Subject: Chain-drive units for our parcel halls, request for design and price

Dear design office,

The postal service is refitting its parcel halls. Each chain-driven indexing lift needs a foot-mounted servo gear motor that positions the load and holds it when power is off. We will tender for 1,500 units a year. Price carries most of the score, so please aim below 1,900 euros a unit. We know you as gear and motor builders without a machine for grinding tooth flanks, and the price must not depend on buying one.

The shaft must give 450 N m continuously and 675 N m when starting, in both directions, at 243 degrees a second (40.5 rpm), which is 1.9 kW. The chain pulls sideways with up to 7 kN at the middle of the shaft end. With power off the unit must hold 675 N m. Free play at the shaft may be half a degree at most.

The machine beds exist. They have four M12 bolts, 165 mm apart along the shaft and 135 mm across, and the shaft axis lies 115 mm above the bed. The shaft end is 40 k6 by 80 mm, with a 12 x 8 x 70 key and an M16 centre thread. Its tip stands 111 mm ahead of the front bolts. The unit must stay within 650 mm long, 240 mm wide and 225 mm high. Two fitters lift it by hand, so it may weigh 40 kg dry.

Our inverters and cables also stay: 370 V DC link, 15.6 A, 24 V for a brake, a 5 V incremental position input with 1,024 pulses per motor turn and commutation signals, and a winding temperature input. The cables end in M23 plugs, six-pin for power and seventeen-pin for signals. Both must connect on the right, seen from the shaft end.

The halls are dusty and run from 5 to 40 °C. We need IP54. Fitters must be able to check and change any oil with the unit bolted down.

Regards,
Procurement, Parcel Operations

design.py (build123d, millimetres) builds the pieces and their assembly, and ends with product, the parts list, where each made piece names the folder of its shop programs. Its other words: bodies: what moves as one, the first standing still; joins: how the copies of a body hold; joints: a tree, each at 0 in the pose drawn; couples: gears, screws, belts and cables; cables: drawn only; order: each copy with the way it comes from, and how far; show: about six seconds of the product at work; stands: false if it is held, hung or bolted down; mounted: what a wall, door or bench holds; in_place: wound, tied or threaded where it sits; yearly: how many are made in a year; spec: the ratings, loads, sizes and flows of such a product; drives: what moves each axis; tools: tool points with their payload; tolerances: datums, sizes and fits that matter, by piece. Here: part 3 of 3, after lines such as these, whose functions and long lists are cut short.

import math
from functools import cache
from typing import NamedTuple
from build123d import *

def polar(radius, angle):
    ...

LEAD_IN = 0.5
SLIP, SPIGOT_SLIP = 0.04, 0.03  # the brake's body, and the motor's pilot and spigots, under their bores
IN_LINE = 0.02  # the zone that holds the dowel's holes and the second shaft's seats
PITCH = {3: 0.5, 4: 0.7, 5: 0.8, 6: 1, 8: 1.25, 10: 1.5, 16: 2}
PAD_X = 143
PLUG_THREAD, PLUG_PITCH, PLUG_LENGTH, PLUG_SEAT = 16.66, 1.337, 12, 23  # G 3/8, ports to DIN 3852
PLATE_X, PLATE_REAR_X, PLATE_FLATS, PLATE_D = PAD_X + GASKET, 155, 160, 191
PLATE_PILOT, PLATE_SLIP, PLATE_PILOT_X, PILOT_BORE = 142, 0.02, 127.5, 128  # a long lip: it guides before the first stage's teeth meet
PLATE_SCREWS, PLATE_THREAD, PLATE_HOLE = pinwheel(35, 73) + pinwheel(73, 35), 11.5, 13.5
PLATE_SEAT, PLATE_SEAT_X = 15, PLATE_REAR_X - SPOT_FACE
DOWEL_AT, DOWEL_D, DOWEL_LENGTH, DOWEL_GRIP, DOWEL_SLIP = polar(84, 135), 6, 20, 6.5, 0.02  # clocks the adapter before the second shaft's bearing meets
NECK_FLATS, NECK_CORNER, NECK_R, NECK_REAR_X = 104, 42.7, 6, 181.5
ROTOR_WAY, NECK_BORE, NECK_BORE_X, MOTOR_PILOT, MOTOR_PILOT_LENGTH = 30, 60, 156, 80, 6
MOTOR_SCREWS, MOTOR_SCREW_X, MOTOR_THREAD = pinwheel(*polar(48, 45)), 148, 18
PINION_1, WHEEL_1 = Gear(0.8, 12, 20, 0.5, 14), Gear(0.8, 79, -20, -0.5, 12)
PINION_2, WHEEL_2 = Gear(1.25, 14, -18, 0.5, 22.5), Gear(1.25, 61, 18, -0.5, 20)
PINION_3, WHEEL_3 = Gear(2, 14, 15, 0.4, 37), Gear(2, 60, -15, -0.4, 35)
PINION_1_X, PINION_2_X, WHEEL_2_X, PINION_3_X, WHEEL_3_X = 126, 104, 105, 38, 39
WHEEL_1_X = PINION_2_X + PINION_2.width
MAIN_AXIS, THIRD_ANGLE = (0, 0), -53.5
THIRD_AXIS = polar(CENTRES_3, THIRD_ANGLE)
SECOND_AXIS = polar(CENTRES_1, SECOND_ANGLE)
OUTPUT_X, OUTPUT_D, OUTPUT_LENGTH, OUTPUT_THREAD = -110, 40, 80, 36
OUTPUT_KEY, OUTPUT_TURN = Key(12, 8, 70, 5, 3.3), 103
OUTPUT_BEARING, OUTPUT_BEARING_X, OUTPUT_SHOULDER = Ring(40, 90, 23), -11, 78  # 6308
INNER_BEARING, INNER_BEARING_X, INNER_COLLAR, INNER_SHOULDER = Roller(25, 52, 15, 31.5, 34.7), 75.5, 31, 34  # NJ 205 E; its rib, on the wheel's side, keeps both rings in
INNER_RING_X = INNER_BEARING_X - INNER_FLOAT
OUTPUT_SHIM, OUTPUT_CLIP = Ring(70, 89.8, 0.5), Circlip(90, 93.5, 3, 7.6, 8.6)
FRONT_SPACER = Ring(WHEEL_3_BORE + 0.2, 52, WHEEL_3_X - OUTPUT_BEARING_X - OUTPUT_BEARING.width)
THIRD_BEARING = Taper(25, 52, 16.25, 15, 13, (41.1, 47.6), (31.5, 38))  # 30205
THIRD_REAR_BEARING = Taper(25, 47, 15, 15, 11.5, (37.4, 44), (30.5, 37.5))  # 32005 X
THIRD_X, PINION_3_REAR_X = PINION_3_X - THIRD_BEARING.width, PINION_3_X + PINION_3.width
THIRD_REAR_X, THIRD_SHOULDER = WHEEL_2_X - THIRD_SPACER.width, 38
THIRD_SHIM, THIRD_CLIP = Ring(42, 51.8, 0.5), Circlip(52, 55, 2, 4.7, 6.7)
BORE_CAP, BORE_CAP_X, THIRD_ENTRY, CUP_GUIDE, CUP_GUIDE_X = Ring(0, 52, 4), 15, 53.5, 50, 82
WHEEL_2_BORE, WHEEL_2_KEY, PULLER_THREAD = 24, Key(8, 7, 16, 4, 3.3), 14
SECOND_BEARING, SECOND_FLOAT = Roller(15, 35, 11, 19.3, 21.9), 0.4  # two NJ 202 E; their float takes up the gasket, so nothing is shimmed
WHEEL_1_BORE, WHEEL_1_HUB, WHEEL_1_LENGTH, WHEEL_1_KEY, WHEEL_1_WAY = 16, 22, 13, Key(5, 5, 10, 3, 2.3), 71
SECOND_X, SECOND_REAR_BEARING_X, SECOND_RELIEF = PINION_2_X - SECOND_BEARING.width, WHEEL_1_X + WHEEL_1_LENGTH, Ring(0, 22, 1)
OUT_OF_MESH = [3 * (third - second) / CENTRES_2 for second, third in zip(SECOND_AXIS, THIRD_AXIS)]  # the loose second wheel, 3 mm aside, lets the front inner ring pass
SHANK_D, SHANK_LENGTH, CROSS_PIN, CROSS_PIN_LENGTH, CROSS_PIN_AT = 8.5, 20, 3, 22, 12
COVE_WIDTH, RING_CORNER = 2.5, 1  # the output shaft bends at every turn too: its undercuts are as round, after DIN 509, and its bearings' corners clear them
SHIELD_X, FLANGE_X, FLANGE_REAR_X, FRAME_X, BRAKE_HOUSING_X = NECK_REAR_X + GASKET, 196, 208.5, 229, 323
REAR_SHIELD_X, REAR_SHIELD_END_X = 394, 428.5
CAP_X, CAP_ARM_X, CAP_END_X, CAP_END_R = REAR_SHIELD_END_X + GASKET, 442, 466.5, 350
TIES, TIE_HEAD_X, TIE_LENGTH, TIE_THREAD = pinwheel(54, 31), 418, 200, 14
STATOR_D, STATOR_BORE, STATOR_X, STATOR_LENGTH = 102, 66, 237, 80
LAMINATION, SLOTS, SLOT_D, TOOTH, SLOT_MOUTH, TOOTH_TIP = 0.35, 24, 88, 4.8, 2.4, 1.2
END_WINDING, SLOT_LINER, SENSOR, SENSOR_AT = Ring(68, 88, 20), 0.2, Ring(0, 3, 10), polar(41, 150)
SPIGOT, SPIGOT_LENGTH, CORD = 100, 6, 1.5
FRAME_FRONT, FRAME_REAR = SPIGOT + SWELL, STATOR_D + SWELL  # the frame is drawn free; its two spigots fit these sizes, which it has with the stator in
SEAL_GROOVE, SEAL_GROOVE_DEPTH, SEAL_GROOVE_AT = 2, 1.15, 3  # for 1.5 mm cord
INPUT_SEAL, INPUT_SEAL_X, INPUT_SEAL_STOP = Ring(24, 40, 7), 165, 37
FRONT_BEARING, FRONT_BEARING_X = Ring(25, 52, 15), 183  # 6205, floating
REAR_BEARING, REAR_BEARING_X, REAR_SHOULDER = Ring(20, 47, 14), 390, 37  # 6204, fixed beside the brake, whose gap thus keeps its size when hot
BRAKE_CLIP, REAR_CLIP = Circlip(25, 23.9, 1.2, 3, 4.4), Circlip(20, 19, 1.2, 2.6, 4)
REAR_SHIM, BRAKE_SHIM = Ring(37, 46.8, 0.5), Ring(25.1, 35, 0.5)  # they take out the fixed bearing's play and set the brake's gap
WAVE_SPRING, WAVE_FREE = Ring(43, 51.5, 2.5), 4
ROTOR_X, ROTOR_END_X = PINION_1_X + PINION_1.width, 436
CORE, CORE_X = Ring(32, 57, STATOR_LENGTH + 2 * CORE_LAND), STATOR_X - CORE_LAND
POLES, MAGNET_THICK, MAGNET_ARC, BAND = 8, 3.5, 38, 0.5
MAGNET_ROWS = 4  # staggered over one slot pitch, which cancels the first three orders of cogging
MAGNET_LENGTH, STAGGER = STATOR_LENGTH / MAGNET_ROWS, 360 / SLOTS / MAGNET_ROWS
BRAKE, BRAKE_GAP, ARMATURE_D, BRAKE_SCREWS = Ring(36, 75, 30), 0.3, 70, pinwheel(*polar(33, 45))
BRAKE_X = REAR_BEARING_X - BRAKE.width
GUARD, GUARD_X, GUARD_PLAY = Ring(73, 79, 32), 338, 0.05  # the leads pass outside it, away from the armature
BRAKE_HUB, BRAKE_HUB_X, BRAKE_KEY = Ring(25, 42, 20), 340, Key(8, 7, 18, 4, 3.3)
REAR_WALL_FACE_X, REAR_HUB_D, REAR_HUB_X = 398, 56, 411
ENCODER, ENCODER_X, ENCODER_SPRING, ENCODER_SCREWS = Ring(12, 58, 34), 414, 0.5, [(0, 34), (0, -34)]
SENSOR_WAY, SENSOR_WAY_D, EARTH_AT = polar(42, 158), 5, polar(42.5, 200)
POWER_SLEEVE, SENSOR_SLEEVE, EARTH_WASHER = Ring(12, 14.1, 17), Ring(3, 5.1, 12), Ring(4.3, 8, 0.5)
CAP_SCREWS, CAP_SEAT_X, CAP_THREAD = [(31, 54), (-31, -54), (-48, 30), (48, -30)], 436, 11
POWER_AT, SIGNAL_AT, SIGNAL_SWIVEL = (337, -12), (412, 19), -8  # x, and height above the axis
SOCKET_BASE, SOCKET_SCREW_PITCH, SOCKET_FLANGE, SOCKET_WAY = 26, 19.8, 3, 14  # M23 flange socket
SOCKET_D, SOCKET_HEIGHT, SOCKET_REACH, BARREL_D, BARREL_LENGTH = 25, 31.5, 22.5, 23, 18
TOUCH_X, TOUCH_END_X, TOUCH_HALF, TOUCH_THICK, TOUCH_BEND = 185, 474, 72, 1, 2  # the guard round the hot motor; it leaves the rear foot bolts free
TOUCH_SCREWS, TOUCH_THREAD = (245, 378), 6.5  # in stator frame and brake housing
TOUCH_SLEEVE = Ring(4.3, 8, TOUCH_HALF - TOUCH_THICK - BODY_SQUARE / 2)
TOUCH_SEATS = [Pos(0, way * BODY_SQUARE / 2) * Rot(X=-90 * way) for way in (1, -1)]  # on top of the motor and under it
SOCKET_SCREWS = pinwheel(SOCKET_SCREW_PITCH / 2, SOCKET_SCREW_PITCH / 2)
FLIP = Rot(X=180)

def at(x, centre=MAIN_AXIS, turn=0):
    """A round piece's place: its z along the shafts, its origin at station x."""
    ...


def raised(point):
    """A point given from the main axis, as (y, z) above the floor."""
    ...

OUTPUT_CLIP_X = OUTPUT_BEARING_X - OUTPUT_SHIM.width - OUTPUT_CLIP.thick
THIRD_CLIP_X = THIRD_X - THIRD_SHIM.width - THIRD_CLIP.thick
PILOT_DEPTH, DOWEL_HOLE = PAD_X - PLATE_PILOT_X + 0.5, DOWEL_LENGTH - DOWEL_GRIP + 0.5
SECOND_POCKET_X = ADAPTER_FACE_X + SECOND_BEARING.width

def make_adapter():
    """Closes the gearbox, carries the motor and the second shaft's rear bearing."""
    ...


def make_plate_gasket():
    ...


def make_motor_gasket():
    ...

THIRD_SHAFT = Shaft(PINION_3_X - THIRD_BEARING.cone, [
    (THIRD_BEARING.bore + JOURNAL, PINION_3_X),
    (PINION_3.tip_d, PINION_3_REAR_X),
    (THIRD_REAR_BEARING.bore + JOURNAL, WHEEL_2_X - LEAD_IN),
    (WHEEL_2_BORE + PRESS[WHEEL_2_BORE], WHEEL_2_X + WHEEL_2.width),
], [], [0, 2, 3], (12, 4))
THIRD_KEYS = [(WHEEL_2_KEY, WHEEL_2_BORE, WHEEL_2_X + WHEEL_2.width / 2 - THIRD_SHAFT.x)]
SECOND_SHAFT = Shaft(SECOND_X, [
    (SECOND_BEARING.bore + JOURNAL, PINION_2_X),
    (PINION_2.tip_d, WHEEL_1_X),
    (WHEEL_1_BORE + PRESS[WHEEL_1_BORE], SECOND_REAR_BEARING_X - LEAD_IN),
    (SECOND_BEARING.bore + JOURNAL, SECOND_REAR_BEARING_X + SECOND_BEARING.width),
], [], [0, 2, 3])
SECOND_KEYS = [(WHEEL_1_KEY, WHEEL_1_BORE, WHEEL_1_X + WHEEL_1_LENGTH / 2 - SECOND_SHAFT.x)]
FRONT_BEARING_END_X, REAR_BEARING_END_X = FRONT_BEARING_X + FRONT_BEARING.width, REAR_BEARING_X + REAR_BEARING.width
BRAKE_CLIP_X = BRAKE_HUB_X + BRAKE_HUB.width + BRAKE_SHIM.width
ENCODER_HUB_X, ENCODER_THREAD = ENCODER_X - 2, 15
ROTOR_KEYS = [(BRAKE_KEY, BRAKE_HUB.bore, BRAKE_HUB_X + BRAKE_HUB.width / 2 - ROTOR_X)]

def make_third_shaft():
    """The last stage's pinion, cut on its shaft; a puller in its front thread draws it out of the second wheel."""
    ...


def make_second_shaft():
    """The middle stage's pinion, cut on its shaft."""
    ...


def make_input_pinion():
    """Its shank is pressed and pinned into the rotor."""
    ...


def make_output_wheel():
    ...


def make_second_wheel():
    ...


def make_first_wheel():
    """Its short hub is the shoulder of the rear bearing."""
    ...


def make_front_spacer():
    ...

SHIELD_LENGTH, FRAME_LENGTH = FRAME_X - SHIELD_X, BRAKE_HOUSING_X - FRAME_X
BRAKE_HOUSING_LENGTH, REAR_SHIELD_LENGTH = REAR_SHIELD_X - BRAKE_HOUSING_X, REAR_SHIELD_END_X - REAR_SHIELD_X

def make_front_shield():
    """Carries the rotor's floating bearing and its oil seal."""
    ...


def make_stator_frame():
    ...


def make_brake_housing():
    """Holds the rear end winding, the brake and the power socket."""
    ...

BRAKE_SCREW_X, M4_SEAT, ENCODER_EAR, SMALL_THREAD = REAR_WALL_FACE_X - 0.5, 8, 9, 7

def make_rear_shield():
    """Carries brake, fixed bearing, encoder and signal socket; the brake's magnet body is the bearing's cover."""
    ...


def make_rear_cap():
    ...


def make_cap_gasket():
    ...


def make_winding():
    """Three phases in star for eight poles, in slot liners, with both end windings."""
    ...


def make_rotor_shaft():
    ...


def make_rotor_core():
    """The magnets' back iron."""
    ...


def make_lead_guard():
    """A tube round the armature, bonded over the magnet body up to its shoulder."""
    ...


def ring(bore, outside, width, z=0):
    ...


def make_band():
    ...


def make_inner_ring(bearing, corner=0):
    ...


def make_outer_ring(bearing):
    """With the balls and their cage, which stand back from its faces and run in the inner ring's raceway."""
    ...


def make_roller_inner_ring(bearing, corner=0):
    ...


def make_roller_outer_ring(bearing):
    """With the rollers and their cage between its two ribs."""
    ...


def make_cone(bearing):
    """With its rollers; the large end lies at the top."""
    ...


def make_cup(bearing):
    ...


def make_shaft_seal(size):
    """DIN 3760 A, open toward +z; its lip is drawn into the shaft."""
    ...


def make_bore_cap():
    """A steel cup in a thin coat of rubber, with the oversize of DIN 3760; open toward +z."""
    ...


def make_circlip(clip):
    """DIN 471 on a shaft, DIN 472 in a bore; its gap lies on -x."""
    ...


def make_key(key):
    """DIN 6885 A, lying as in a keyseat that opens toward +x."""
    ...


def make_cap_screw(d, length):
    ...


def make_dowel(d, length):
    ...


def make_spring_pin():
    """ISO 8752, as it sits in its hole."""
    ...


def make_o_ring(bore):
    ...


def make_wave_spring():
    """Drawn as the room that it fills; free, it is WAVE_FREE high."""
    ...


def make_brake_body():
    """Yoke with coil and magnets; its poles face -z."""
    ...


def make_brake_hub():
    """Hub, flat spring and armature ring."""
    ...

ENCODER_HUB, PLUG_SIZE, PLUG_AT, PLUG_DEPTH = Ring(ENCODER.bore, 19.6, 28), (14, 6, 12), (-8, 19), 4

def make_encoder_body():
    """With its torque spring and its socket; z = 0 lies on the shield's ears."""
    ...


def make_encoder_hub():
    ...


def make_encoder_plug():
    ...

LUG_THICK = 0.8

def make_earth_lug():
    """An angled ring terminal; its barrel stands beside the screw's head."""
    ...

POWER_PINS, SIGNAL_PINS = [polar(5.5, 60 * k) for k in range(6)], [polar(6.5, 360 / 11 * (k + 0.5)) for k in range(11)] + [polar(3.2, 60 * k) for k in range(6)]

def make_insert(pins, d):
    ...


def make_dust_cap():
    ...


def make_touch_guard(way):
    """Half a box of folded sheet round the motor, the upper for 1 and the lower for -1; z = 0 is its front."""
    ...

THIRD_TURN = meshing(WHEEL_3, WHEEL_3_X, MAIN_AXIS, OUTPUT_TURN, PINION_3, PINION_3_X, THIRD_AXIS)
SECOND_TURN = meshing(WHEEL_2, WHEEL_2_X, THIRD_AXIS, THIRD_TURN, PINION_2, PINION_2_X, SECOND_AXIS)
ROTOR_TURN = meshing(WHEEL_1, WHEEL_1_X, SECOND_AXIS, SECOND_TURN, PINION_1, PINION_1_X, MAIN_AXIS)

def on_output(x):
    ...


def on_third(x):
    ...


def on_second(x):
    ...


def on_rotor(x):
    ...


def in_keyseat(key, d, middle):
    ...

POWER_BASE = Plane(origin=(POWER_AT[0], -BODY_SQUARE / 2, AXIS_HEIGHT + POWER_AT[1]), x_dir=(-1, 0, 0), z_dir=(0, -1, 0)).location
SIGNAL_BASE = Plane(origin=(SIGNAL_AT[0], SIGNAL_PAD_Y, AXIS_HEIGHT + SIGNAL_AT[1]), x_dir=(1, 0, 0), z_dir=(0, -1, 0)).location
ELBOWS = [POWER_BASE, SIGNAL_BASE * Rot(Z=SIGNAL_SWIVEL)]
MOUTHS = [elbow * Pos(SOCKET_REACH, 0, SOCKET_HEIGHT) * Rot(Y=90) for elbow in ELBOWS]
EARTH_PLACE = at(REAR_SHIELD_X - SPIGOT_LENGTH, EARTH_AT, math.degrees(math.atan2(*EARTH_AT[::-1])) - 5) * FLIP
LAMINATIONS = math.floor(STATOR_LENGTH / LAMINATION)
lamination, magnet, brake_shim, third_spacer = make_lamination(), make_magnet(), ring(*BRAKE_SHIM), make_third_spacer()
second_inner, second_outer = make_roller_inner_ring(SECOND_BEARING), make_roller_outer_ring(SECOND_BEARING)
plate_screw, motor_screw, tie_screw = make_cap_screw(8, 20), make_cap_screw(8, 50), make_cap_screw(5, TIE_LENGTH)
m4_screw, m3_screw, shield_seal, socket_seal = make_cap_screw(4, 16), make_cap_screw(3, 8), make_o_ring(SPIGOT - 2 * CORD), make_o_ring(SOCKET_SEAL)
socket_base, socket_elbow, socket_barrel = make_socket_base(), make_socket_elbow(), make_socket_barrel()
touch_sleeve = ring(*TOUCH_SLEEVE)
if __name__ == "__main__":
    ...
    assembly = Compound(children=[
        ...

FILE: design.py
        at(OUTPUT_CLIP_X, turn=-90) * make_circlip(OUTPUT_CLIP),  # Output bearing circlip-1
        at(OUTPUT_BEARING_X - OUTPUT_SHIM.width) * ring(*OUTPUT_SHIM),  # Output shim-1
        at(OUTPUT_BEARING_X) * make_outer_ring(OUTPUT_BEARING),  # Bearing 6308 outer ring-1
        on_output(OUTPUT_BEARING_X) * make_inner_ring(OUTPUT_BEARING, RING_CORNER),  # Bearing 6308 inner ring-1
        on_output(WHEEL_3_X - FRONT_SPACER.width) * make_front_spacer(),  # Front spacer-1
        on_output(WHEEL_3_X) * make_output_wheel(),  # Output wheel-1
        at(INNER_BEARING_X + INNER_BEARING.width) * FLIP * make_roller_outer_ring(INNER_BEARING),  # Bearing NJ205 outer ring-1
        on_output(INNER_RING_X + INNER_BEARING.width) * FLIP * make_roller_inner_ring(INNER_BEARING, RING_CORNER),  # Bearing NJ205 inner ring-1
        on_third(THIRD_SHAFT.x) * make_third_shaft(),  # Third pinion shaft-1
        at(BORE_CAP_X, THIRD_AXIS) * make_bore_cap(),  # Bore cap-1
        at(THIRD_CLIP_X, THIRD_AXIS) * make_circlip(THIRD_CLIP),  # Third bearing circlip-1
        at(THIRD_X - THIRD_SHIM.width, THIRD_AXIS) * ring(*THIRD_SHIM),  # Third shaft shim-1
        at(THIRD_X, THIRD_AXIS) * make_cup(THIRD_BEARING),  # Bearing 30205 outer ring-1
        on_third(THIRD_X) * make_cone(THIRD_BEARING),  # Bearing 30205 inner ring-1
        at(THIRD_REAR_X, THIRD_AXIS) * FLIP * make_cup(THIRD_REAR_BEARING),  # Bearing 32005 outer ring-1
        on_third(THIRD_REAR_X) * FLIP * make_cone(THIRD_REAR_BEARING),  # Bearing 32005 inner ring-1
        *[on_third(x) * third_spacer for x in (PINION_3_REAR_X, THIRD_REAR_X)],  # Third spacer
        on_third(WHEEL_2_X) * make_second_wheel(),  # Second wheel-1
        on_third(THIRD_SHAFT.x) * in_keyseat(*THIRD_KEYS[0]) * make_key(WHEEL_2_KEY),  # Second wheel key-1
        on_second(SECOND_SHAFT.x) * make_second_shaft(),  # Second pinion shaft-1
        on_second(SECOND_SHAFT.x) * in_keyseat(*SECOND_KEYS[0]) * make_key(WHEEL_1_KEY),  # First wheel key-1
        on_second(WHEEL_1_X) * make_first_wheel(),  # First wheel-1
        *[place * second_outer for place in (at(SECOND_X, SECOND_AXIS), at(SECOND_POCKET_X, SECOND_AXIS) * FLIP)],  # Bearing NJ202 outer ring
        *[place * second_inner for place in (on_second(SECOND_X), on_second(SECOND_POCKET_X - SECOND_FLOAT) * FLIP)],  # Bearing NJ202 inner ring
        at(PLATE_X + DOWEL_GRIP - DOWEL_LENGTH, DOWEL_AT) * make_dowel(DOWEL_D, DOWEL_LENGTH),  # Adapter dowel-1
        at(PAD_X) * make_plate_gasket(),  # Plate gasket-1
        at(PLATE_X) * make_adapter(),  # Adapter-1
        *[at(PLATE_SEAT_X, place) * plate_screw for place in PLATE_SCREWS],  # Adapter screw
        at(NECK_REAR_X) * make_motor_gasket(),  # Motor gasket-1
        *[at(MOTOR_SCREW_X, place) * FLIP * motor_screw for place in MOTOR_SCREWS],  # Motor screw
        at(SHIELD_X) * make_front_shield(),  # Front shield-1
        at(INPUT_SEAL_X + INPUT_SEAL.width) * FLIP * make_shaft_seal(INPUT_SEAL),  # Input seal-1
        at(FRONT_BEARING_X) * make_outer_ring(FRONT_BEARING),  # Bearing 6205 outer ring-1
        on_rotor(FRONT_BEARING_X) * make_inner_ring(FRONT_BEARING),  # Bearing 6205 inner ring-1
        at(FRONT_BEARING_X - WAVE_SPRING.width) * make_wave_spring(),  # Wave spring-1
        on_rotor(ROTOR_X) * make_rotor_shaft(),  # Rotor shaft-1
        on_rotor(PINION_1_X) * make_input_pinion(),  # Input pinion-1
        on_rotor(ROTOR_X + CROSS_PIN_AT) * Rot(Y=90) * Pos(Z=-CROSS_PIN_LENGTH / 2) * make_spring_pin(),  # Pinion pin-1
        on_rotor(CORE_X) * make_rotor_core(),  # Rotor core-1
        *[on_rotor(STATOR_X + row * MAGNET_LENGTH) * Rot(Z=360 / POLES * k + row * STAGGER) * magnet for row in range(MAGNET_ROWS) for k in range(POLES)],  # Rotor magnet
        on_rotor(STATOR_X) * make_band(),  # Rotor band-1
        at(FRAME_X) * make_stator_frame(),  # Stator frame-1
        *[at(STATOR_X + k * LAMINATION) * lamination for k in range(LAMINATIONS)],  # Stator lamination
        at(STATOR_X) * make_winding(),  # Stator winding-1
        at(STATOR_X + STATOR_LENGTH + END_WINDING.width - SENSOR.width, SENSOR_AT) * ring(*SENSOR),  # Temperature sensor-1
        *[at(x) * shield_seal for x in (FRAME_X + SEAL_GROOVE_AT, REAR_SHIELD_X - SEAL_GROOVE_AT)],  # Shield O-ring
        at(BRAKE_HOUSING_X + LEAD_IN - SEAL_GROOVE_AT) * make_o_ring(STATOR_D - 2 * CORD),  # Frame O-ring-1
        at(BRAKE_HOUSING_X) * make_brake_housing(),  # Brake housing-1
        on_rotor(ROTOR_X) * in_keyseat(*ROTOR_KEYS[0]) * make_key(BRAKE_KEY),  # Brake key-1
        on_rotor(BRAKE_HUB_X) * make_brake_hub(),  # Brake armature hub-1
        *[on_rotor(x - BRAKE_SHIM.width) * brake_shim for x in (BRAKE_HUB_X, BRAKE_CLIP_X)],  # Brake shim
        on_rotor(BRAKE_CLIP_X) * make_circlip(BRAKE_CLIP),  # Brake circlip-1
        at(BRAKE_X) * make_brake_body(),  # Brake magnet body-1
        at(GUARD_X) * make_lead_guard(),  # Lead guard-1
        *[at(BRAKE_SCREW_X, place) * m4_screw for place in BRAKE_SCREWS],  # Brake screw
        at(REAR_SHIELD_X) * make_rear_shield(),  # Rear shield-1
        at(REAR_BEARING_X) * make_outer_ring(REAR_BEARING),  # Bearing 6204 outer ring-1
        on_rotor(REAR_BEARING_X) * make_inner_ring(REAR_BEARING),  # Bearing 6204 inner ring-1
        at(REAR_BEARING_END_X) * ring(*REAR_SHIM),  # Rear bearing shim-1
        on_rotor(REAR_BEARING_END_X) * make_circlip(REAR_CLIP),  # Rotor circlip-1
        EARTH_PLACE * make_earth_lug(),  # Earth lug-1
        EARTH_PLACE * Pos(Z=LUG_THICK) * ring(*EARTH_WASHER),  # Earth washer-1
        EARTH_PLACE * Pos(Z=LUG_THICK + EARTH_WASHER.width) * make_cap_screw(4, 8),  # Earth screw-1
        at(REAR_SHIELD_X - SPIGOT_LENGTH - 1, SENSOR_WAY) * ring(*SENSOR_SLEEVE),  # Sensor lead sleeve-1
        POWER_BASE * FLIP * ring(*POWER_SLEEVE),  # Power lead sleeve-1
        *[at(TIE_HEAD_X, place) * tie_screw for place in TIES],  # Tie screw
        at(REAR_HUB_X) * make_encoder_body(),  # Encoder body-1
        on_rotor(ENCODER_HUB_X) * make_encoder_hub(),  # Encoder hub-1
        on_rotor(ENCODER_HUB_X + ENCODER_HUB.width) * make_cap_screw(5, 16),  # Encoder hub screw-1
        *[at(REAR_HUB_X + ENCODER_SPRING, place) * make_cap_screw(3, 6) for place in ENCODER_SCREWS],  # Encoder screw
        at(ENCODER_X + ENCODER.width - PLUG_DEPTH, PLUG_AT) * make_encoder_plug(),  # Encoder plug-1
        at(REAR_SHIELD_END_X) * make_cap_gasket(),  # Cap gasket-1
        at(CAP_X) * make_rear_cap(),  # Rear cap-1
        *[at(CAP_SEAT_X, place) * m4_screw for place in CAP_SCREWS],  # Cap screw
        *[place * Pos(Z=SEAL_GROOVE_DEPTH / 2) * socket_seal for place in (POWER_BASE, SIGNAL_BASE)],  # Socket O-ring
        *[place * socket_base for place in (POWER_BASE, SIGNAL_BASE)],  # Socket base
        *[place * Pos(*hole, SOCKET_FLANGE) * m3_screw for place in (POWER_BASE, SIGNAL_BASE) for hole in SOCKET_SCREWS],  # Socket screw
        *[place * socket_elbow for place in ELBOWS],  # Socket elbow
        *[place * socket_barrel for place in MOUTHS],  # Socket barrel
        MOUTHS[0] * make_insert(POWER_PINS, 2),  # Power insert-1
        MOUTHS[1] * make_insert(SIGNAL_PINS, 1),  # Signal insert-1
        MOUTHS[1] * make_dust_cap(),  # Dust cap-1
        *[at(x) * place * touch_sleeve for place in TOUCH_SEATS for x in TOUCH_SCREWS],  # Touch guard sleeve
        at(TOUCH_X) * make_touch_guard(1),  # Upper touch guard-1
        at(TOUCH_X) * make_touch_guard(-1),  # Lower touch guard-1
        *[at(x) * place * Pos(Z=TOUCH_SLEEVE.width + TOUCH_THICK) * m4_screw for place in TOUCH_SEATS for x in TOUCH_SCREWS],  # Touch guard screw
    ])


# ================================================================ product
def copies(name, count):
    return [f"{name}-{k + 1}" for k in range(count)]


def made(folder, material, finish):
    return {"folder": folder, "material": material, "finish": finish}


def bought(name, finish="steel", **more):
    return {"bought": name, "finish": finish, **more}


def clip(name):
    return bought(name, "blackened steel", material="spring steel", flexible=True)


def bearing(number, name, grams=None, outer=0.68):
    """Both rings of one bearing."""
    shares = {"outer": outer, "inner": 1 - outer}
    return {f"Bearing {number} {side} ring": bought(name, **({"material": "bearing steel 100Cr6", "grams": round(grams * share)} if grams else {})) for side, share in shares.items()}


def rings(number):
    return [f"Bearing {number} outer ring-1", f"Bearing {number} inner ring-1"]


def put(names, way, travel=60, **more):
    return {"put": [names] if isinstance(names, str) else names, "from": way, "travel": travel, **more}


def point(x, centre=MAIN_AXIS):
    return [x, *raised(centre)]


def close_spigot(d, z, slip=SPIGOT_SLIP):
    """In its register it has the play of H7/h6; the adapter's closer pilot has that of H7/j6."""
    return {"at": [0, (d - slip) / 2, z], "size": "js6"}


def close_register(d, z):
    return {"at": [0, d / 2, z], "size": "JS7"}


def wire(d, finish, start, socket, place, pin):
    """A lead from its start, out through a socket's base at place, round the elbow to its contact."""
    elbow, (u, v) = ELBOWS[socket], place
    outward, forward = (list((elbow * Pos(way)).position - elbow.position) for way in ((0, 0, 1), (1, 0, 0)))
    spots = [((u, v, 0), outward), ((u, v, SOCKET_HEIGHT - u - 3.5 * d), outward), ((SOCKET_REACH, pin[1], SOCKET_HEIGHT - pin[0]), forward)]
    return {"d": d, "finish": finish, "through": [["frame", p, way] for p, way in start] + [["frame", list((elbow * Pos(p)).position), way] for p, way in spots]}


def phase(finish, k):
    u, v = POWER_WAYS[k]
    return wire(2.8, finish, [(point(POWER_AT[0] - u, on_circle(END_WINDING.outside / 2 - 0.3, POWER_AT[1] - v)), LEFT)], 0, (u, v), POWER_PINS[k])


def on_circle(radius, height):
    return -math.sqrt(radius**2 - height**2), height


def past_guard(way, bend):
    """Between the guard and the wall, and round into the power socket's sleeve."""
    x, (y, height) = POWER_AT[0] - way[0], on_circle(LEAD_RUN, POWER_AT[1] - way[1])
    return [(point(x + bend, (y, height)), FRONT), (point(x, (y - bend, height)), LEFT)]


def brake_lead(finish, k, height):
    start = [(point(BRAKE_X + 22, on_circle(BRAKE.outside / 2, height)), [-1, -0.8, 0]), (point(BRAKE_X + 8, on_circle(LEAD_RUN, height)), FRONT)]
    return wire(1.6, finish, [*start, *past_guard(POWER_WAYS[k], 6)], 0, POWER_WAYS[k], POWER_PINS[k])


FRONT, REAR, ABOVE, BELOW, LEFT = [-1, 0, 0], [1, 0, 0], [0, 0, 1], [0, 0, -1], [0, -1, 0]
BLACK, GEAR_STEEL, CHILL_CAST = "#23211f paint", "case-hardening steel 16MnCr5", "aluminium A356"
POWER_WAYS, LEAD_RUN, SENSOR_RUN = [polar(4.2, 60 * k) for k in range(6)], 43, polar(44.5, 155)
LUG_MOUTH, PLUG_MOUTH = (EARTH_PLACE * Pos(0, 7, 8)).position, ENCODER_X + ENCODER.width + 5
SOCKET = "M23 angled flange socket, rotatable, 630 V 30 A, IP67"
BRAKE_NAME = "permanent-magnet holding brake 10.4 N m, 24 V 1.04 A"
ENCODER_NAME = "incremental hollow-shaft servo encoder, 58 mm, 1024 pulses with index and U, V, W commutation tracks for 8 poles, 5 V, to 120 C"
PLUG_THREADS = [{"male": True, "d": PLUG_THREAD, "pitch": PLUG_PITCH, "from": [0, 0, 0], "to": [0, 0, -PLUG_LENGTH]}]
STACK, MAGNETS = copies("Stator lamination", LAMINATIONS), copies("Rotor magnet", MAGNET_ROWS * POLES)
ON_HOUSING_PILOT, IN_HOUSING_DOWEL = point(PAD_X - 5, (0, PLATE_PILOT / 2)), point(PAD_X - DOWEL_HOLE / 2, DOWEL_AT)
ON_ADAPTER_PILOT, IN_ADAPTER_DOWEL = close_spigot(PLATE_PILOT, -5, PLATE_SLIP), [*DOWEL_AT, DOWEL_GRIP / 2]
SPIGOT_LANDS = SEAL_GROOVE_AT - SEAL_GROOVE, SEAL_GROOVE_AT + SEAL_GROOVE - LEAD_IN  # on each side of the O-ring

product = {
    "name": "Helical servo gear motor, 450 N m",
    "yearly": 1500,
    "pieces": {
        "Housing": made("housing", "cast iron", BLACK),
        "Top cover": made("top_cover", "mild steel S235", BLACK),
        "Adapter": made("adapter", "cast iron", BLACK),
        "Cover gasket": made("cover_gasket", "card", "dark grey"),
        "Plate gasket": made("plate_gasket", "card", "dark grey"),
        "Motor gasket": made("motor_gasket", "card", "dark grey"),
        "Cap gasket": made("cap_gasket", "card", "dark grey"),
        "Output shaft": made("output_shaft", "alloy steel 42CrMo4", "steel"),
        "Output wheel": made("output_wheel", GEAR_STEEL, "steel"),
        "Third pinion shaft": made("third_shaft", GEAR_STEEL, "steel"),
        "Second wheel": made("second_wheel", GEAR_STEEL, "steel"),
        "Second pinion shaft": made("second_shaft", GEAR_STEEL, "steel"),
        "First wheel": made("first_wheel", GEAR_STEEL, "steel"),
        "Input pinion": made("input_pinion", GEAR_STEEL, "steel"),
        "Front spacer": made("front_spacer", "steel C45", "steel"),
        "Third spacer": made("third_spacer", "steel C45", "steel"),
        "Front shield": made("front_shield", CHILL_CAST, BLACK),
        "Stator frame": made("stator_frame", "aluminium 6063-T6", BLACK),
        "Brake housing": made("brake_housing", "aluminium 6063-T6", BLACK),
        "Rear shield": made("rear_shield", CHILL_CAST, BLACK),
        "Rear cap": made("rear_cap", CHILL_CAST, BLACK),

        "Stator lamination": made("lamination", "electrical steel M270-35A", "steel"),
        "Rotor shaft": made("rotor_shaft", "alloy steel 42CrMo4", "steel"),
        "Rotor core": made("rotor_core", "steel C45", "steel"),
        "Lead guard": made("lead_guard", "phenolic laminate", "#6b4423 plastic"),
        "Stator winding": bought("three-phase motor winding of enamelled copper wire with slot liners and taped end windings, class F, 370 V 15.6 A", "copper", material="copper", grams=850),
        "Rotor magnet": bought("NdFeB arc magnet N38SH, R32 x 3.5 x 20", "nickel", grams=10.5),
        "Rotor band": bought("glass-fibre banding tape, resin cured", "#d8c98a plastic", grams=15),
        "Temperature sensor": bought("winding temperature sensor KTY84-130", "white plastic", grams=0.2),
        "Brake magnet body": bought(f"magnet body of a {BRAKE_NAME}", "zinc steel", grams=720,
                                    threads=[{"male": False, "d": 4, "pitch": PITCH[4], "from": [*p, BRAKE.width], "to": [*p, BRAKE.width - CAP_THREAD]} for p in BRAKE_SCREWS]),
        "Brake armature hub": bought(f"armature hub of a {BRAKE_NAME}", grams=280),
        "Encoder body": bought(ENCODER_NAME, "aluminium", grams=190),
        "Encoder hub": bought(ENCODER_NAME, grams=40),
        "Encoder plug": bought("keyed 14-pole encoder plug", "white plastic", grams=2),
        "Earth lug": bought("ring terminal M4, 2.5 mm2, angled", "tin", material="copper", grams=2),
        "Earth washer": bought("serrated lock washer DIN 6798 A 4.3", "zinc steel", material="spring steel"),
        "Power lead sleeve": bought("silicone sleeve 12 x 14 x 17", "#b5452a rubber", material="silicone"),
        "Sensor lead sleeve": bought("silicone sleeve 3 x 5 x 12", "#b5452a rubber", material="silicone"),
        "Socket base": bought(f"flange of an {SOCKET}", BLACK, material="zinc", grams=28),
        "Socket elbow": bought(SOCKET, BLACK, material="zinc", grams=55),
        "Socket barrel": bought(SOCKET, "nickel", material="brass C360", grams=20),
        "Power insert": bought("M23 contact insert, 6 pins, 630 V 30 A", "#d9731a plastic", grams=10),
        "Signal insert": bought("M23 contact insert, 17 pins, 125 V 7 A", "black plastic", grams=7),
        "Dust cap": bought("M23 dust cap", "#2b2926 plastic", material="LDPE", grams=4),
        **bearing(6308, "deep groove ball bearing 6308, 40 x 90 x 23", 630),
        **bearing("NJ205", "cylindrical roller bearing NJ 205 E, 25 x 52 x 15", 130, 0.74),
        **bearing(30205, "tapered roller bearing 30205, 25 x 52 x 16.25", 150, 0.35),
        **bearing(32005, "tapered roller bearing 32005 X, 25 x 47 x 15", 110, 0.35),
        **bearing("NJ202", "cylindrical roller bearing NJ 202 E, 15 x 35 x 11", 49, 0.76),
        **bearing(6205, "BEARING 6205"), **bearing(6204, "BEARING 6204"),  # both are the 2Z type, greased for life
        "Output seal": bought("radial shaft seal DIN 3760 A 50 x 90 x 10 NBR", "black rubber", material="rubber NBR", grams=45),
        "Input seal": bought("radial shaft seal DIN 3760 A 24 x 40 x 7 FKM", "#5a3a28 rubber", material="rubber FKM", grams=9),
        "Bore cap": bought("rubber-covered sealing cap 52 x 4 NBR", "black rubber", material="rubber NBR", grams=20),
        "Shield O-ring": bought("ORING 97x1.5", "black rubber", material="rubber FKM"),
        "Frame O-ring": bought("ORING 99x1.5", "black rubber", material="rubber FKM"),
        "Socket O-ring": bought("ORING 16x1.5", "black rubber", material="rubber FKM"),
        "Output bearing circlip": bought("circlip DIN 472 90 x 3", "blackened steel", material="spring steel"),
        "Third bearing circlip": clip("circlip DIN 472 52 x 2"),
        "Brake circlip": clip("circlip DIN 471 25 x 1.2"),
        "Rotor circlip": clip("circlip DIN 471 20 x 1.2"),
        "Output shim": bought("shim ring DIN 988 70 x 90 x 0.5"),
        "Third shaft shim": bought("shim ring DIN 988 42 x 52 x 0.5"),
        "Rear bearing shim": bought("shim ring DIN 988 37 x 47 x 0.5"),
        "Brake shim": bought("shim ring DIN 988 25 x 35 x 0.5"),
        "Wave spring": bought(f"wave spring washer for a 52 mm bearing seat, free height {WAVE_FREE}, 200 N", "blackened steel", material="spring steel", grams=4),
        "Output key": bought("parallel key DIN 6885 A 12 x 8 x 70"),
        "Output wheel key": bought("parallel key DIN 6885 A 10 x 8 x 32"),
        "Second wheel key": bought("parallel key DIN 6885 A 8 x 7 x 16"),
        "First wheel key": bought("parallel key DIN 6885 A 5 x 5 x 10"),
        "Brake key": bought("parallel key DIN 6885 A 8 x 7 x 18"),
        "Oil plug": bought("screw plug DIN 908 G3/8", BLACK, threads=PLUG_THREADS),
        "Vent plug": bought("vent plug G3/8 with hexagon socket and relief valve, 0.15 bar", BLACK, threads=PLUG_THREADS),
        "Plug sealing ring": bought("sealing ring DIN 7603 A 17 x 21 x 1.5", BLACK, material="copper"),
        "Adapter dowel": bought(f"ISO2338 {DOWEL_D}x{DOWEL_LENGTH}"),
        "Pinion pin": bought(f"slotted spring pin ISO 8752 {CROSS_PIN} x {CROSS_PIN_LENGTH}", "blackened steel", material="spring steel"),
        "Cover screw": bought("ISO4017 M6x12", BLACK),
        "Adapter screw": bought("ISO4762 M8x20", BLACK),
        "Motor screw": bought("ISO4762 M8x50", "blackened steel"),
        "Tie screw": bought(f"motor tie bolt M5 x {TIE_LENGTH}, socket head, 8.8", BLACK, threads=[{"male": True, "d": 5, "pitch": PITCH[5], "from": [0, 0, 30 - TIE_LENGTH], "to": [0, 0, -TIE_LENGTH]}]),
        "Brake screw": bought("ISO4762 M4x16", "zinc steel"),
        "Earth screw": bought("ISO4762 M4x8", "zinc steel"),
        "Encoder hub screw": bought("ISO4762 M5x16", "zinc steel"),
        "Encoder screw": bought("ISO4762 M3x6", "zinc steel"),
        "Cap screw": bought("ISO4762 M4x16", BLACK),
        "Socket screw": bought("ISO4762 M3x8", BLACK),
        "Upper touch guard": bought("upper half of the motor's touch guard, 1 mm sheet, laser-cut and folded to drawing", BLACK, material="mild steel S235"),
        "Lower touch guard": bought("lower half of the motor's touch guard, 1 mm sheet, laser-cut and folded to drawing", BLACK, material="mild steel S235"),
        "Touch guard sleeve": bought("phenolic distance sleeve 4.3 x 8 x 9", "#6b4423 plastic", material="phenolic laminate"),
        "Touch guard screw": bought("ISO4762 M4x16", BLACK),
    },
    "bodies": {
        "frame": ["Housing-1"],
        "output": ["Output shaft-1", "Output key-1", "Output wheel key-1", "Output wheel-1", "Front spacer-1", "Bearing 6308 inner ring-1", "Bearing NJ205 inner ring-1"],
        "third shaft": ["Third pinion shaft-1", "Bearing 30205 inner ring-1", "Bearing 32005 inner ring-1", *copies("Third spacer", 2), "Second wheel-1", "Second wheel key-1"],
        "second shaft": ["Second pinion shaft-1", "First wheel-1", "First wheel key-1", *copies("Bearing NJ202 inner ring", 2)],
        "rotor": ["Rotor shaft-1", "Input pinion-1", "Pinion pin-1", "Rotor core-1", *MAGNETS, "Rotor band-1", "Rotor circlip-1", "Brake circlip-1", "Brake key-1",
                  "Brake armature hub-1", *copies("Brake shim", 2), "Bearing 6205 inner ring-1", "Bearing 6204 inner ring-1", "Encoder hub-1", "Encoder hub screw-1"],
    },
    "joins": [
        # The hardened wheels are pressed on cold, with oil. Their fits alone hold 100, 340 and 1330 N m, against peaks of 43, 165 and 675.
        *[[a, b, "press"] for a, b in [
            ("Bearing 6308 inner ring-1", "Output shaft-1"), ("Bearing NJ205 inner ring-1", "Output shaft-1"), ("Output wheel-1", "Output shaft-1"),
            ("Output key-1", "Output shaft-1"), ("Output wheel key-1", "Output shaft-1"), ("Output seal-1", "Housing-1"), ("Bore cap-1", "Housing-1"),
            ("Bearing NJ205 outer ring-1", "Housing-1"), ("Bearing 32005 outer ring-1", "Housing-1"), ("Bearing NJ202 outer ring-1", "Housing-1"),
            ("Bearing 30205 inner ring-1", "Third pinion shaft-1"), ("Bearing 32005 inner ring-1", "Third pinion shaft-1"),
            ("Second wheel-1", "Third pinion shaft-1"), ("Second wheel key-1", "Third pinion shaft-1"),
            ("Bearing NJ202 inner ring-1", "Second pinion shaft-1"), ("Bearing NJ202 inner ring-2", "Second pinion shaft-1"),
            ("First wheel-1", "Second pinion shaft-1"), ("First wheel key-1", "Second pinion shaft-1"),
            ("Bearing NJ202 outer ring-2", "Adapter-1"), ("Adapter dowel-1", "Adapter-1"), ("Input seal-1", "Front shield-1"),
            ("Bearing 6205 inner ring-1", "Rotor shaft-1"), ("Bearing 6204 inner ring-1", "Rotor shaft-1"), ("Rotor core-1", "Rotor shaft-1"),
            ("Input pinion-1", "Rotor shaft-1"), ("Pinion pin-1", "Rotor shaft-1"), ("Brake key-1", "Rotor shaft-1"),
            ("Dust cap-1", "Socket barrel-2"), ("Power lead sleeve-1", "Brake housing-1"), ("Sensor lead sleeve-1", "Rear shield-1"),
            # plug, swivels and inserts are held by latches inside the bought parts
            ("Encoder plug-1", "Encoder body-1"), ("Socket elbow-1", "Socket base-1"), ("Socket elbow-2", "Socket base-2"), ("Power insert-1", "Socket barrel-1"), ("Signal insert-1", "Socket barrel-2"),
        ]],
        *[[a, b, "snap"] for a, b in [
            ("Output bearing circlip-1", "Housing-1"), ("Third bearing circlip-1", "Housing-1"), ("Brake circlip-1", "Rotor shaft-1"), ("Rotor circlip-1", "Rotor shaft-1"),
        ]],
        *[[sheet, before, "weld"] for before, sheet in zip(STACK, STACK[1:])],  # six laser seams along the grooves of the clamped pack
        *[[sheet, "Stator frame-1", "press"] for sheet in STACK],  # a shrink fit
        ["Lead guard-1", "Brake magnet body-1", "glue"],
        *[[magnet, "Rotor core-1", "glue"] for magnet in MAGNETS],
        ["Rotor band-1", "Rotor magnet-1", "glue"],  # its resin cures on all the magnets
        ["Stator winding-1", STACK[0], "glue"],  # varnish bonds it to the whole pack
        ["Temperature sensor-1", "Stator winding-1", "glue"],  # tied in and varnished with the winding
        *[[f"Touch guard sleeve-{k + 1}", piece, "glue"] for k, piece in enumerate(2 * ["Stator frame-1", "Brake housing-1"])],  # they stay on when the guard comes off
    ],
    "joints": [
        {"name": name, "type": "hinge", "on": "frame", "moves": name, "at": point(x, centre), "axis": REAR}
        for name, x, centre in [("output", WHEEL_3_X, MAIN_AXIS), ("third shaft", PINION_3_X, THIRD_AXIS), ("second shaft", PINION_2_X, SECOND_AXIS), ("rotor", STATOR_X, MAIN_AXIS)]
    ],
    "couples": [
        {"follows": "third shaft", "drive": "output", "ratio": -WHEEL_3.teeth / PINION_3.teeth, "between": ["Third pinion shaft-1", "Output wheel-1"]},
        {"follows": "second shaft", "drive": "third shaft", "ratio": -WHEEL_2.teeth / PINION_2.teeth, "between": ["Second pinion shaft-1", "Second wheel-1"]},
        {"follows": "rotor", "drive": "second shaft", "ratio": -WHEEL_1.teeth / PINION_1.teeth, "between": ["Input pinion-1", "First wheel-1"]},
    ],
    # 40.7 rpm at 5000 rpm of the rotor. The inverter holds the motor's 9.9 N m down to 4.4, and to 6.5 at the peak; 15 % of that may go in losses.
    # The brake holds at a standstill. In an emergency stop it puts 1280 N m on the last stage at most: 1900 MPa on the flanks and 810 in the roots, under their static limits.
    # At this rating the motor loses about 140 W, 25 of them in the brake, and its frame, without the touch guard, runs 55 K over the air.
    "drives": [{"joint": "output", "by": ["Stator winding-1", "Rotor magnet-1"], "rated": 450, "peak": 675, "speed": 243, "brake": True}],
    "tools": [{"on": "Output shaft-1", "at": point(OUTPUT_X + OUTPUT_LENGTH / 2), "payload_kg": 700}],  # no mass: a sprocket's side load of 7 kN at mid shaft
    # The inverter, its fuses, its stop circuit and the brake relay stand in a cabinet; the leads end at the two sockets.
    # Motor: inverter, 370 V DC link, 15.6 A rated -> power socket, three pins -> U, V, W, 2.5 mm2 -> winding. A stop takes the torque off.
    # Earth: power socket, earth pin -> green-yellow 2.5 mm2 -> lug, lock washer and screw on the rear shield -> bare spigots and screws -> all housings.
    # Brake: relay with suppressor, 24 V DC 1.04 A -> power socket, two pins -> 0.5 mm2 -> magnet body. It closes without current.
    # Encoder: the inverter's encoder input, 5 V 0.15 A -> signal socket -> screened cable and plug -> encoder, with its own board.
    #   Its commutation tracks give the rotor's angle at power-up, so the motor has torque before the brake opens.
    # Temperature sensor: the inverter's sensor input, 2 mA -> signal socket -> one pair -> rear end winding.
    "cables": [
        phase("black plastic", 0), phase("brown plastic", 5), phase("grey plastic", 1),
        brake_lead("red plastic", 2, -21), brake_lead("blue plastic", 4, -2),
        wire(2.8, "#9ac820 plastic", [(list(LUG_MOUTH), FRONT), *past_guard((0, 0), 9)], 0, (0, 0), POWER_PINS[3]),
        wire(4, "#2f8f46 plastic", [(point(PLUG_MOUTH, (PLUG_AT[0] - PLUG_SIZE[0] / 2, PLUG_AT[1])), LEFT), (point(PLUG_MOUTH - 14, (-30, PLUG_AT[1])), FRONT),
                                    (point(SIGNAL_AT[0] + 15, (-30, SIGNAL_AT[1])), FRONT), (point(SIGNAL_AT[0] + 1, (-44, SIGNAL_AT[1])), LEFT)], 1, (1, 0), SIGNAL_PINS[11]),
        wire(2, "white plastic", [(point(STATOR_X + STATOR_LENGTH + END_WINDING.width, SENSOR_AT), REAR), (point(BRAKE_X - 3, SENSOR_RUN), REAR),
                                  (point(REAR_SHIELD_X - 10, SENSOR_WAY), REAR), (point(SIGNAL_AT[0] - 11, SENSOR_WAY), REAR),
                                  (point(SIGNAL_AT[0] - 4, (SENSOR_WAY[0] - 7, SIGNAL_AT[1] - 2)), LEFT)], 1, (-4, -2), SIGNAL_PINS[5]),
    ],
    # Motor, brake and encoder screws go in with thread locker. Each shim is chosen to the measured gap; 0.5 is its nominal size.
    "order": [
        {"group": "output shaft", "steps": [
            {"put": ["Output shaft-1"]},
            put(rings(6308), REAR, 110), put("Front spacer-1", REAR, 90), put("Bearing NJ205 inner ring-1", REAR, 20),
            put("Output wheel key-1", [0, *polar(1, OUTPUT_TURN)], 10)]},
        {"group": "third shaft", "steps": [
            {"put": ["Third pinion shaft-1"]},
            put("Bearing 30205 inner ring-1", FRONT, 20), put("Third spacer-1", REAR), put("Bearing 32005 inner ring-1", REAR, 50), put("Third spacer-2", REAR, 30),
            put("Second wheel key-1", [0, *polar(1, THIRD_TURN)], 10)]},
        {"group": "second shaft", "steps": [
            {"put": ["Second pinion shaft-1"]},
            put("First wheel key-1", [0, *polar(1, SECOND_TURN)], 10), put("First wheel-1", REAR, 30),
            put("Bearing NJ202 inner ring-1", FRONT, 20), put("Bearing NJ202 inner ring-2", REAR, 20)]},
        {"group": "pack", "steps": [
            {"put": [STACK[0]]},
            *[put(sheet, REAR, 5) for sheet in STACK[1:]],  # on a mandrel; then clamped and welded
            {"put": ["Stator winding-1"], "in_place": "wound"},
            put("Temperature sensor-1", REAR, 15)]},  # then the winding is impregnated and baked
        {"group": "stator", "steps": [{"put": ["Stator frame-1"]}, put("@pack", REAR, 120)]},  # the frame is hot
        {"group": "rear shield", "steps": [
            {"put": ["Rear shield-1"]},
            put("Rear bearing shim-1", FRONT, 25), put("Earth lug-1", FRONT, 10), put("Earth washer-1", FRONT, 15), put("Earth screw-1", FRONT, 15),
            put("Sensor lead sleeve-1", FRONT, 15), put("Shield O-ring-2", FRONT, 40)]},
        {"group": "brake housing", "steps": [{"put": ["Brake housing-1"]}, put("Frame O-ring-1", FRONT, 10), put("Power lead sleeve-1", LEFT, 20)]},
        {"group": "front shield", "steps": [{"put": ["Front shield-1"]}, put("Wave spring-1", REAR), put("Shield O-ring-1", REAR, 20)]},
        {"group": "adapter", "steps": [{"put": ["Adapter-1"]}, put("Bearing NJ202 outer ring-2", FRONT, 30), put("Adapter dowel-1", FRONT, 20)]},
        {"group": "motor", "steps": [
            {"put": ["Rotor shaft-1"]},
            put("Input pinion-1", FRONT, 30), put("Pinion pin-1", [0, *polar(1, ROTOR_TURN)], 30),  # into the bare shaft, which stands on its collar
            put("Rotor core-1", REAR, 210),
            *[put(MAGNETS[row * POLES:(row + 1) * POLES], REAR, 210) for row in range(MAGNET_ROWS)],  # a comb spaces each row and sets its stagger
            {"put": ["Rotor band-1"], "in_place": "wound"},
            put("Brake shim-1", REAR, 110), put("Brake key-1", [0, *polar(1, ROTOR_TURN)], 10),
            put("Brake armature hub-1", REAR, 110), put("Brake shim-2", REAR, 90), put("Brake circlip-1", REAR, 90),  # then the rotor is balanced to G 2.5 at the core's lands
            put(rings(6205), FRONT, 80), put("Brake magnet body-1", REAR, 90), put(rings(6204), REAR), put("Rotor circlip-1", REAR, 40),
            put("@rear shield", REAR), put(copies("Brake screw", 4), REAR, 50),  # the brake lies open: its gap is tried with a feeler gauge
            put("Lead guard-1", FRONT, 250), put("@brake housing", FRONT, 280), put("@stator", FRONT, 220), put("@front shield", FRONT, 120),
            put(copies("Tie screw", 4), REAR, 220), put("Input seal-1", FRONT),
            put(["Encoder body-1", "Encoder hub-1"], REAR, 40), put(copies("Encoder screw", 2), REAR), put("Encoder plug-1", REAR, 10),
            put("Encoder hub screw-1", REAR, 30),  # tightened with the hub turned to the edge of track U, while direct current in U and V holds the rotor
            put(copies("Socket O-ring", 2), LEFT, 10), put(copies("Socket base", 2), LEFT, 10), put(copies("Socket screw", 8), LEFT, 30),
            put(["Socket elbow-1", "Socket barrel-1"], LEFT, 20), put(["Socket elbow-2", "Socket barrel-2"], LEFT, 20),
            put("Power insert-1", FRONT, 30), *[put(name, [math.cos(math.radians(SIGNAL_SWIVEL)), 0, math.sin(math.radians(SIGNAL_SWIVEL))], 30) for name in ("Signal insert-1", "Dust cap-1")],
            put("Cap gasket-1", REAR, 40), put("Rear cap-1", REAR, 40), put(copies("Cap screw", 4), REAR),
            put("Motor gasket-1", FRONT, 80), put("@adapter", FRONT, 80), put(copies("Motor screw", 4), FRONT, 80)]},
        {"put": ["Housing-1"]},
        put("Bearing 32005 outer ring-1", FRONT, 130), put("Bearing NJ205 outer ring-1", FRONT, 130), put("Bearing NJ202 outer ring-1", REAR),
        {"put": ["Second wheel-1"], "path": [[0, -THIRD_AXIS[0], -THIRD_AXIS[1]], [60, 0, 0]]},
        # The second shaft slips into its rollers without force; then the loose wheel is pushed sideways into mesh.
        put("@second shaft", REAR, 60, aside={"Second wheel-1": [0, *OUT_OF_MESH]}),
        # The housing stands on its adapter face, in a nest that keeps the second shaft in.
        # The wheel lies on a plate over the two faced bosses, so that no bearing takes the press's 30 kN.
        put("@third shaft", FRONT, 160), put("Bearing 30205 outer ring-1", FRONT, 70),
        put("Third shaft shim-1", FRONT), put("Third bearing circlip-1", FRONT), put("Bore cap-1", FRONT),
        # This wheel lies on a fork over the inner boss's face, and a horseshoe post under the boss, astride the first wheel, takes the press's 70 kN.
        {"put": ["Output wheel-1"], "path": [[0, *polar(-6, THIRD_ANGLE)], [0, 0, 150]]},
        put("@output shaft", FRONT, 130), put("Output shim-1", FRONT, 110), put("Output bearing circlip-1", FRONT, 110), put("Output seal-1", FRONT, 100),
        put("Plate gasket-1", REAR, 50),
        put("@motor", REAR, 80),  # the brake is released; guided by pilot and dowel, the rotor turns as its pinion slides into mesh
        *[{"put": [f"Adapter screw-{k + 1}"], "path": [[25, 0, 0], [0, math.copysign(120, y), 0]]} for k, (y, z) in enumerate(PLATE_SCREWS)],
        put("Cover gasket-1", ABOVE, 20), put("Top cover-1", ABOVE, 20), put(copies("Cover screw", 8), ABOVE, 20),
        put(["Plug sealing ring-2", "Plug sealing ring-3"], LEFT, 15), put(["Oil plug-1", "Oil plug-2"], LEFT, 15),
        put("Plug sealing ring-4", FRONT, 15), put("Oil plug-3", FRONT, 15),
        # Oil CLP PG 220 goes in at the top until it shows at the level plug: 0.9 l, up to the middle of the 6308's lowest ball, with 1.4 l of air above.
        put("Plug sealing ring-5", REAR, 15), put("Oil plug-4", REAR, 15),
        put("Plug sealing ring-1", ABOVE, 15), put("Vent plug-1", ABOVE, 15),
        put("Output key-1", [0, *polar(1, OUTPUT_TURN)], 10),
        # The touch guard comes last, for it covers the way to the adapter's screws.
        put(copies("Touch guard sleeve", 4)[:2], ABOVE, 20), put("Upper touch guard-1", ABOVE, 90), put(copies("Touch guard screw", 4)[:2], ABOVE, 30),
        put(copies("Touch guard sleeve", 4)[2:], BELOW, 20), put("Lower touch guard-1", BELOW, 90), put(copies("Touch guard screw", 4)[2:], BELOW, 30),
    ],
    "show": [{"move": {"output": 90}, "seconds": 1}, {"move": {"output": 180}, "seconds": 1}, {"move": {"output": 540}, "seconds": 2, "steady": True}, {"move": {"output": 0}, "seconds": 2.5}],
    "stands": False,
    "mounted": ["Housing-1"],
    "tolerances": {  # what lines up the second shaft's two bearings, and the rotor with its stator and the first wheel
        "Housing": {
            "datums": [point(PAD_X, (0, PLATE_PILOT / 2 + 4)), ON_HOUSING_PILOT, IN_HOUSING_DOWEL],
            "features": [{"at": ON_HOUSING_PILOT, "size": "JS7"}, {"at": IN_HOUSING_DOWEL, "position": IN_LINE},
                         {"at": point(SECOND_X + SECOND_BEARING.width / 2, SECOND_AXIS), "d": SECOND_BEARING.seat, "position": IN_LINE}]},
        "Adapter": {
            "datums": [[0, PLATE_PILOT / 2 + 4, 0], ON_ADAPTER_PILOT["at"], IN_ADAPTER_DOWEL],
            "features": [ON_ADAPTER_PILOT, close_register(MOTOR_PILOT, NECK_REAR_X - PLATE_X - MOTOR_PILOT_LENGTH / 2), {"at": IN_ADAPTER_DOWEL, "position": IN_LINE},
                         {"at": [*SECOND_AXIS, SECOND_POCKET_X - SECOND_BEARING.width / 2 - PLATE_X], "d": SECOND_BEARING.seat, "position": IN_LINE}]},
        "Front shield": {"features": [close_spigot(MOTOR_PILOT, -MOTOR_PILOT_LENGTH / 2), *(close_spigot(FRAME_FRONT, SHIELD_LENGTH + z) for z in SPIGOT_LANDS)]},
        "Stator frame": {"features": [close_register(SPIGOT, SPIGOT_LENGTH / 2), close_register(STATOR_D, FRAME_LENGTH - SPIGOT_LENGTH / 2)]},
        "Brake housing": {"features": [*(close_spigot(FRAME_REAR, -z) for z in SPIGOT_LANDS), close_register(SPIGOT, BRAKE_HOUSING_LENGTH - SPIGOT_LENGTH / 2)]},
        "Rear shield": {"features": [close_spigot(SPIGOT, -z) for z in SPIGOT_LANDS]},
    },
    "spec": {
        "grams": 37500,
        "size": [None, None, 200],
        "volts": 370,  # the inverter's DC link
        "watts": 1900,  # at the output shaft
        "ip": 54,
        "loads": [{"joint": "output", "newton_metres": 450}, {"on": "Output shaft-1", "newtons": 7000, "way": [0, 0, -1], "at": point(OUTPUT_X + OUTPUT_LENGTH / 2)}],
    },
}
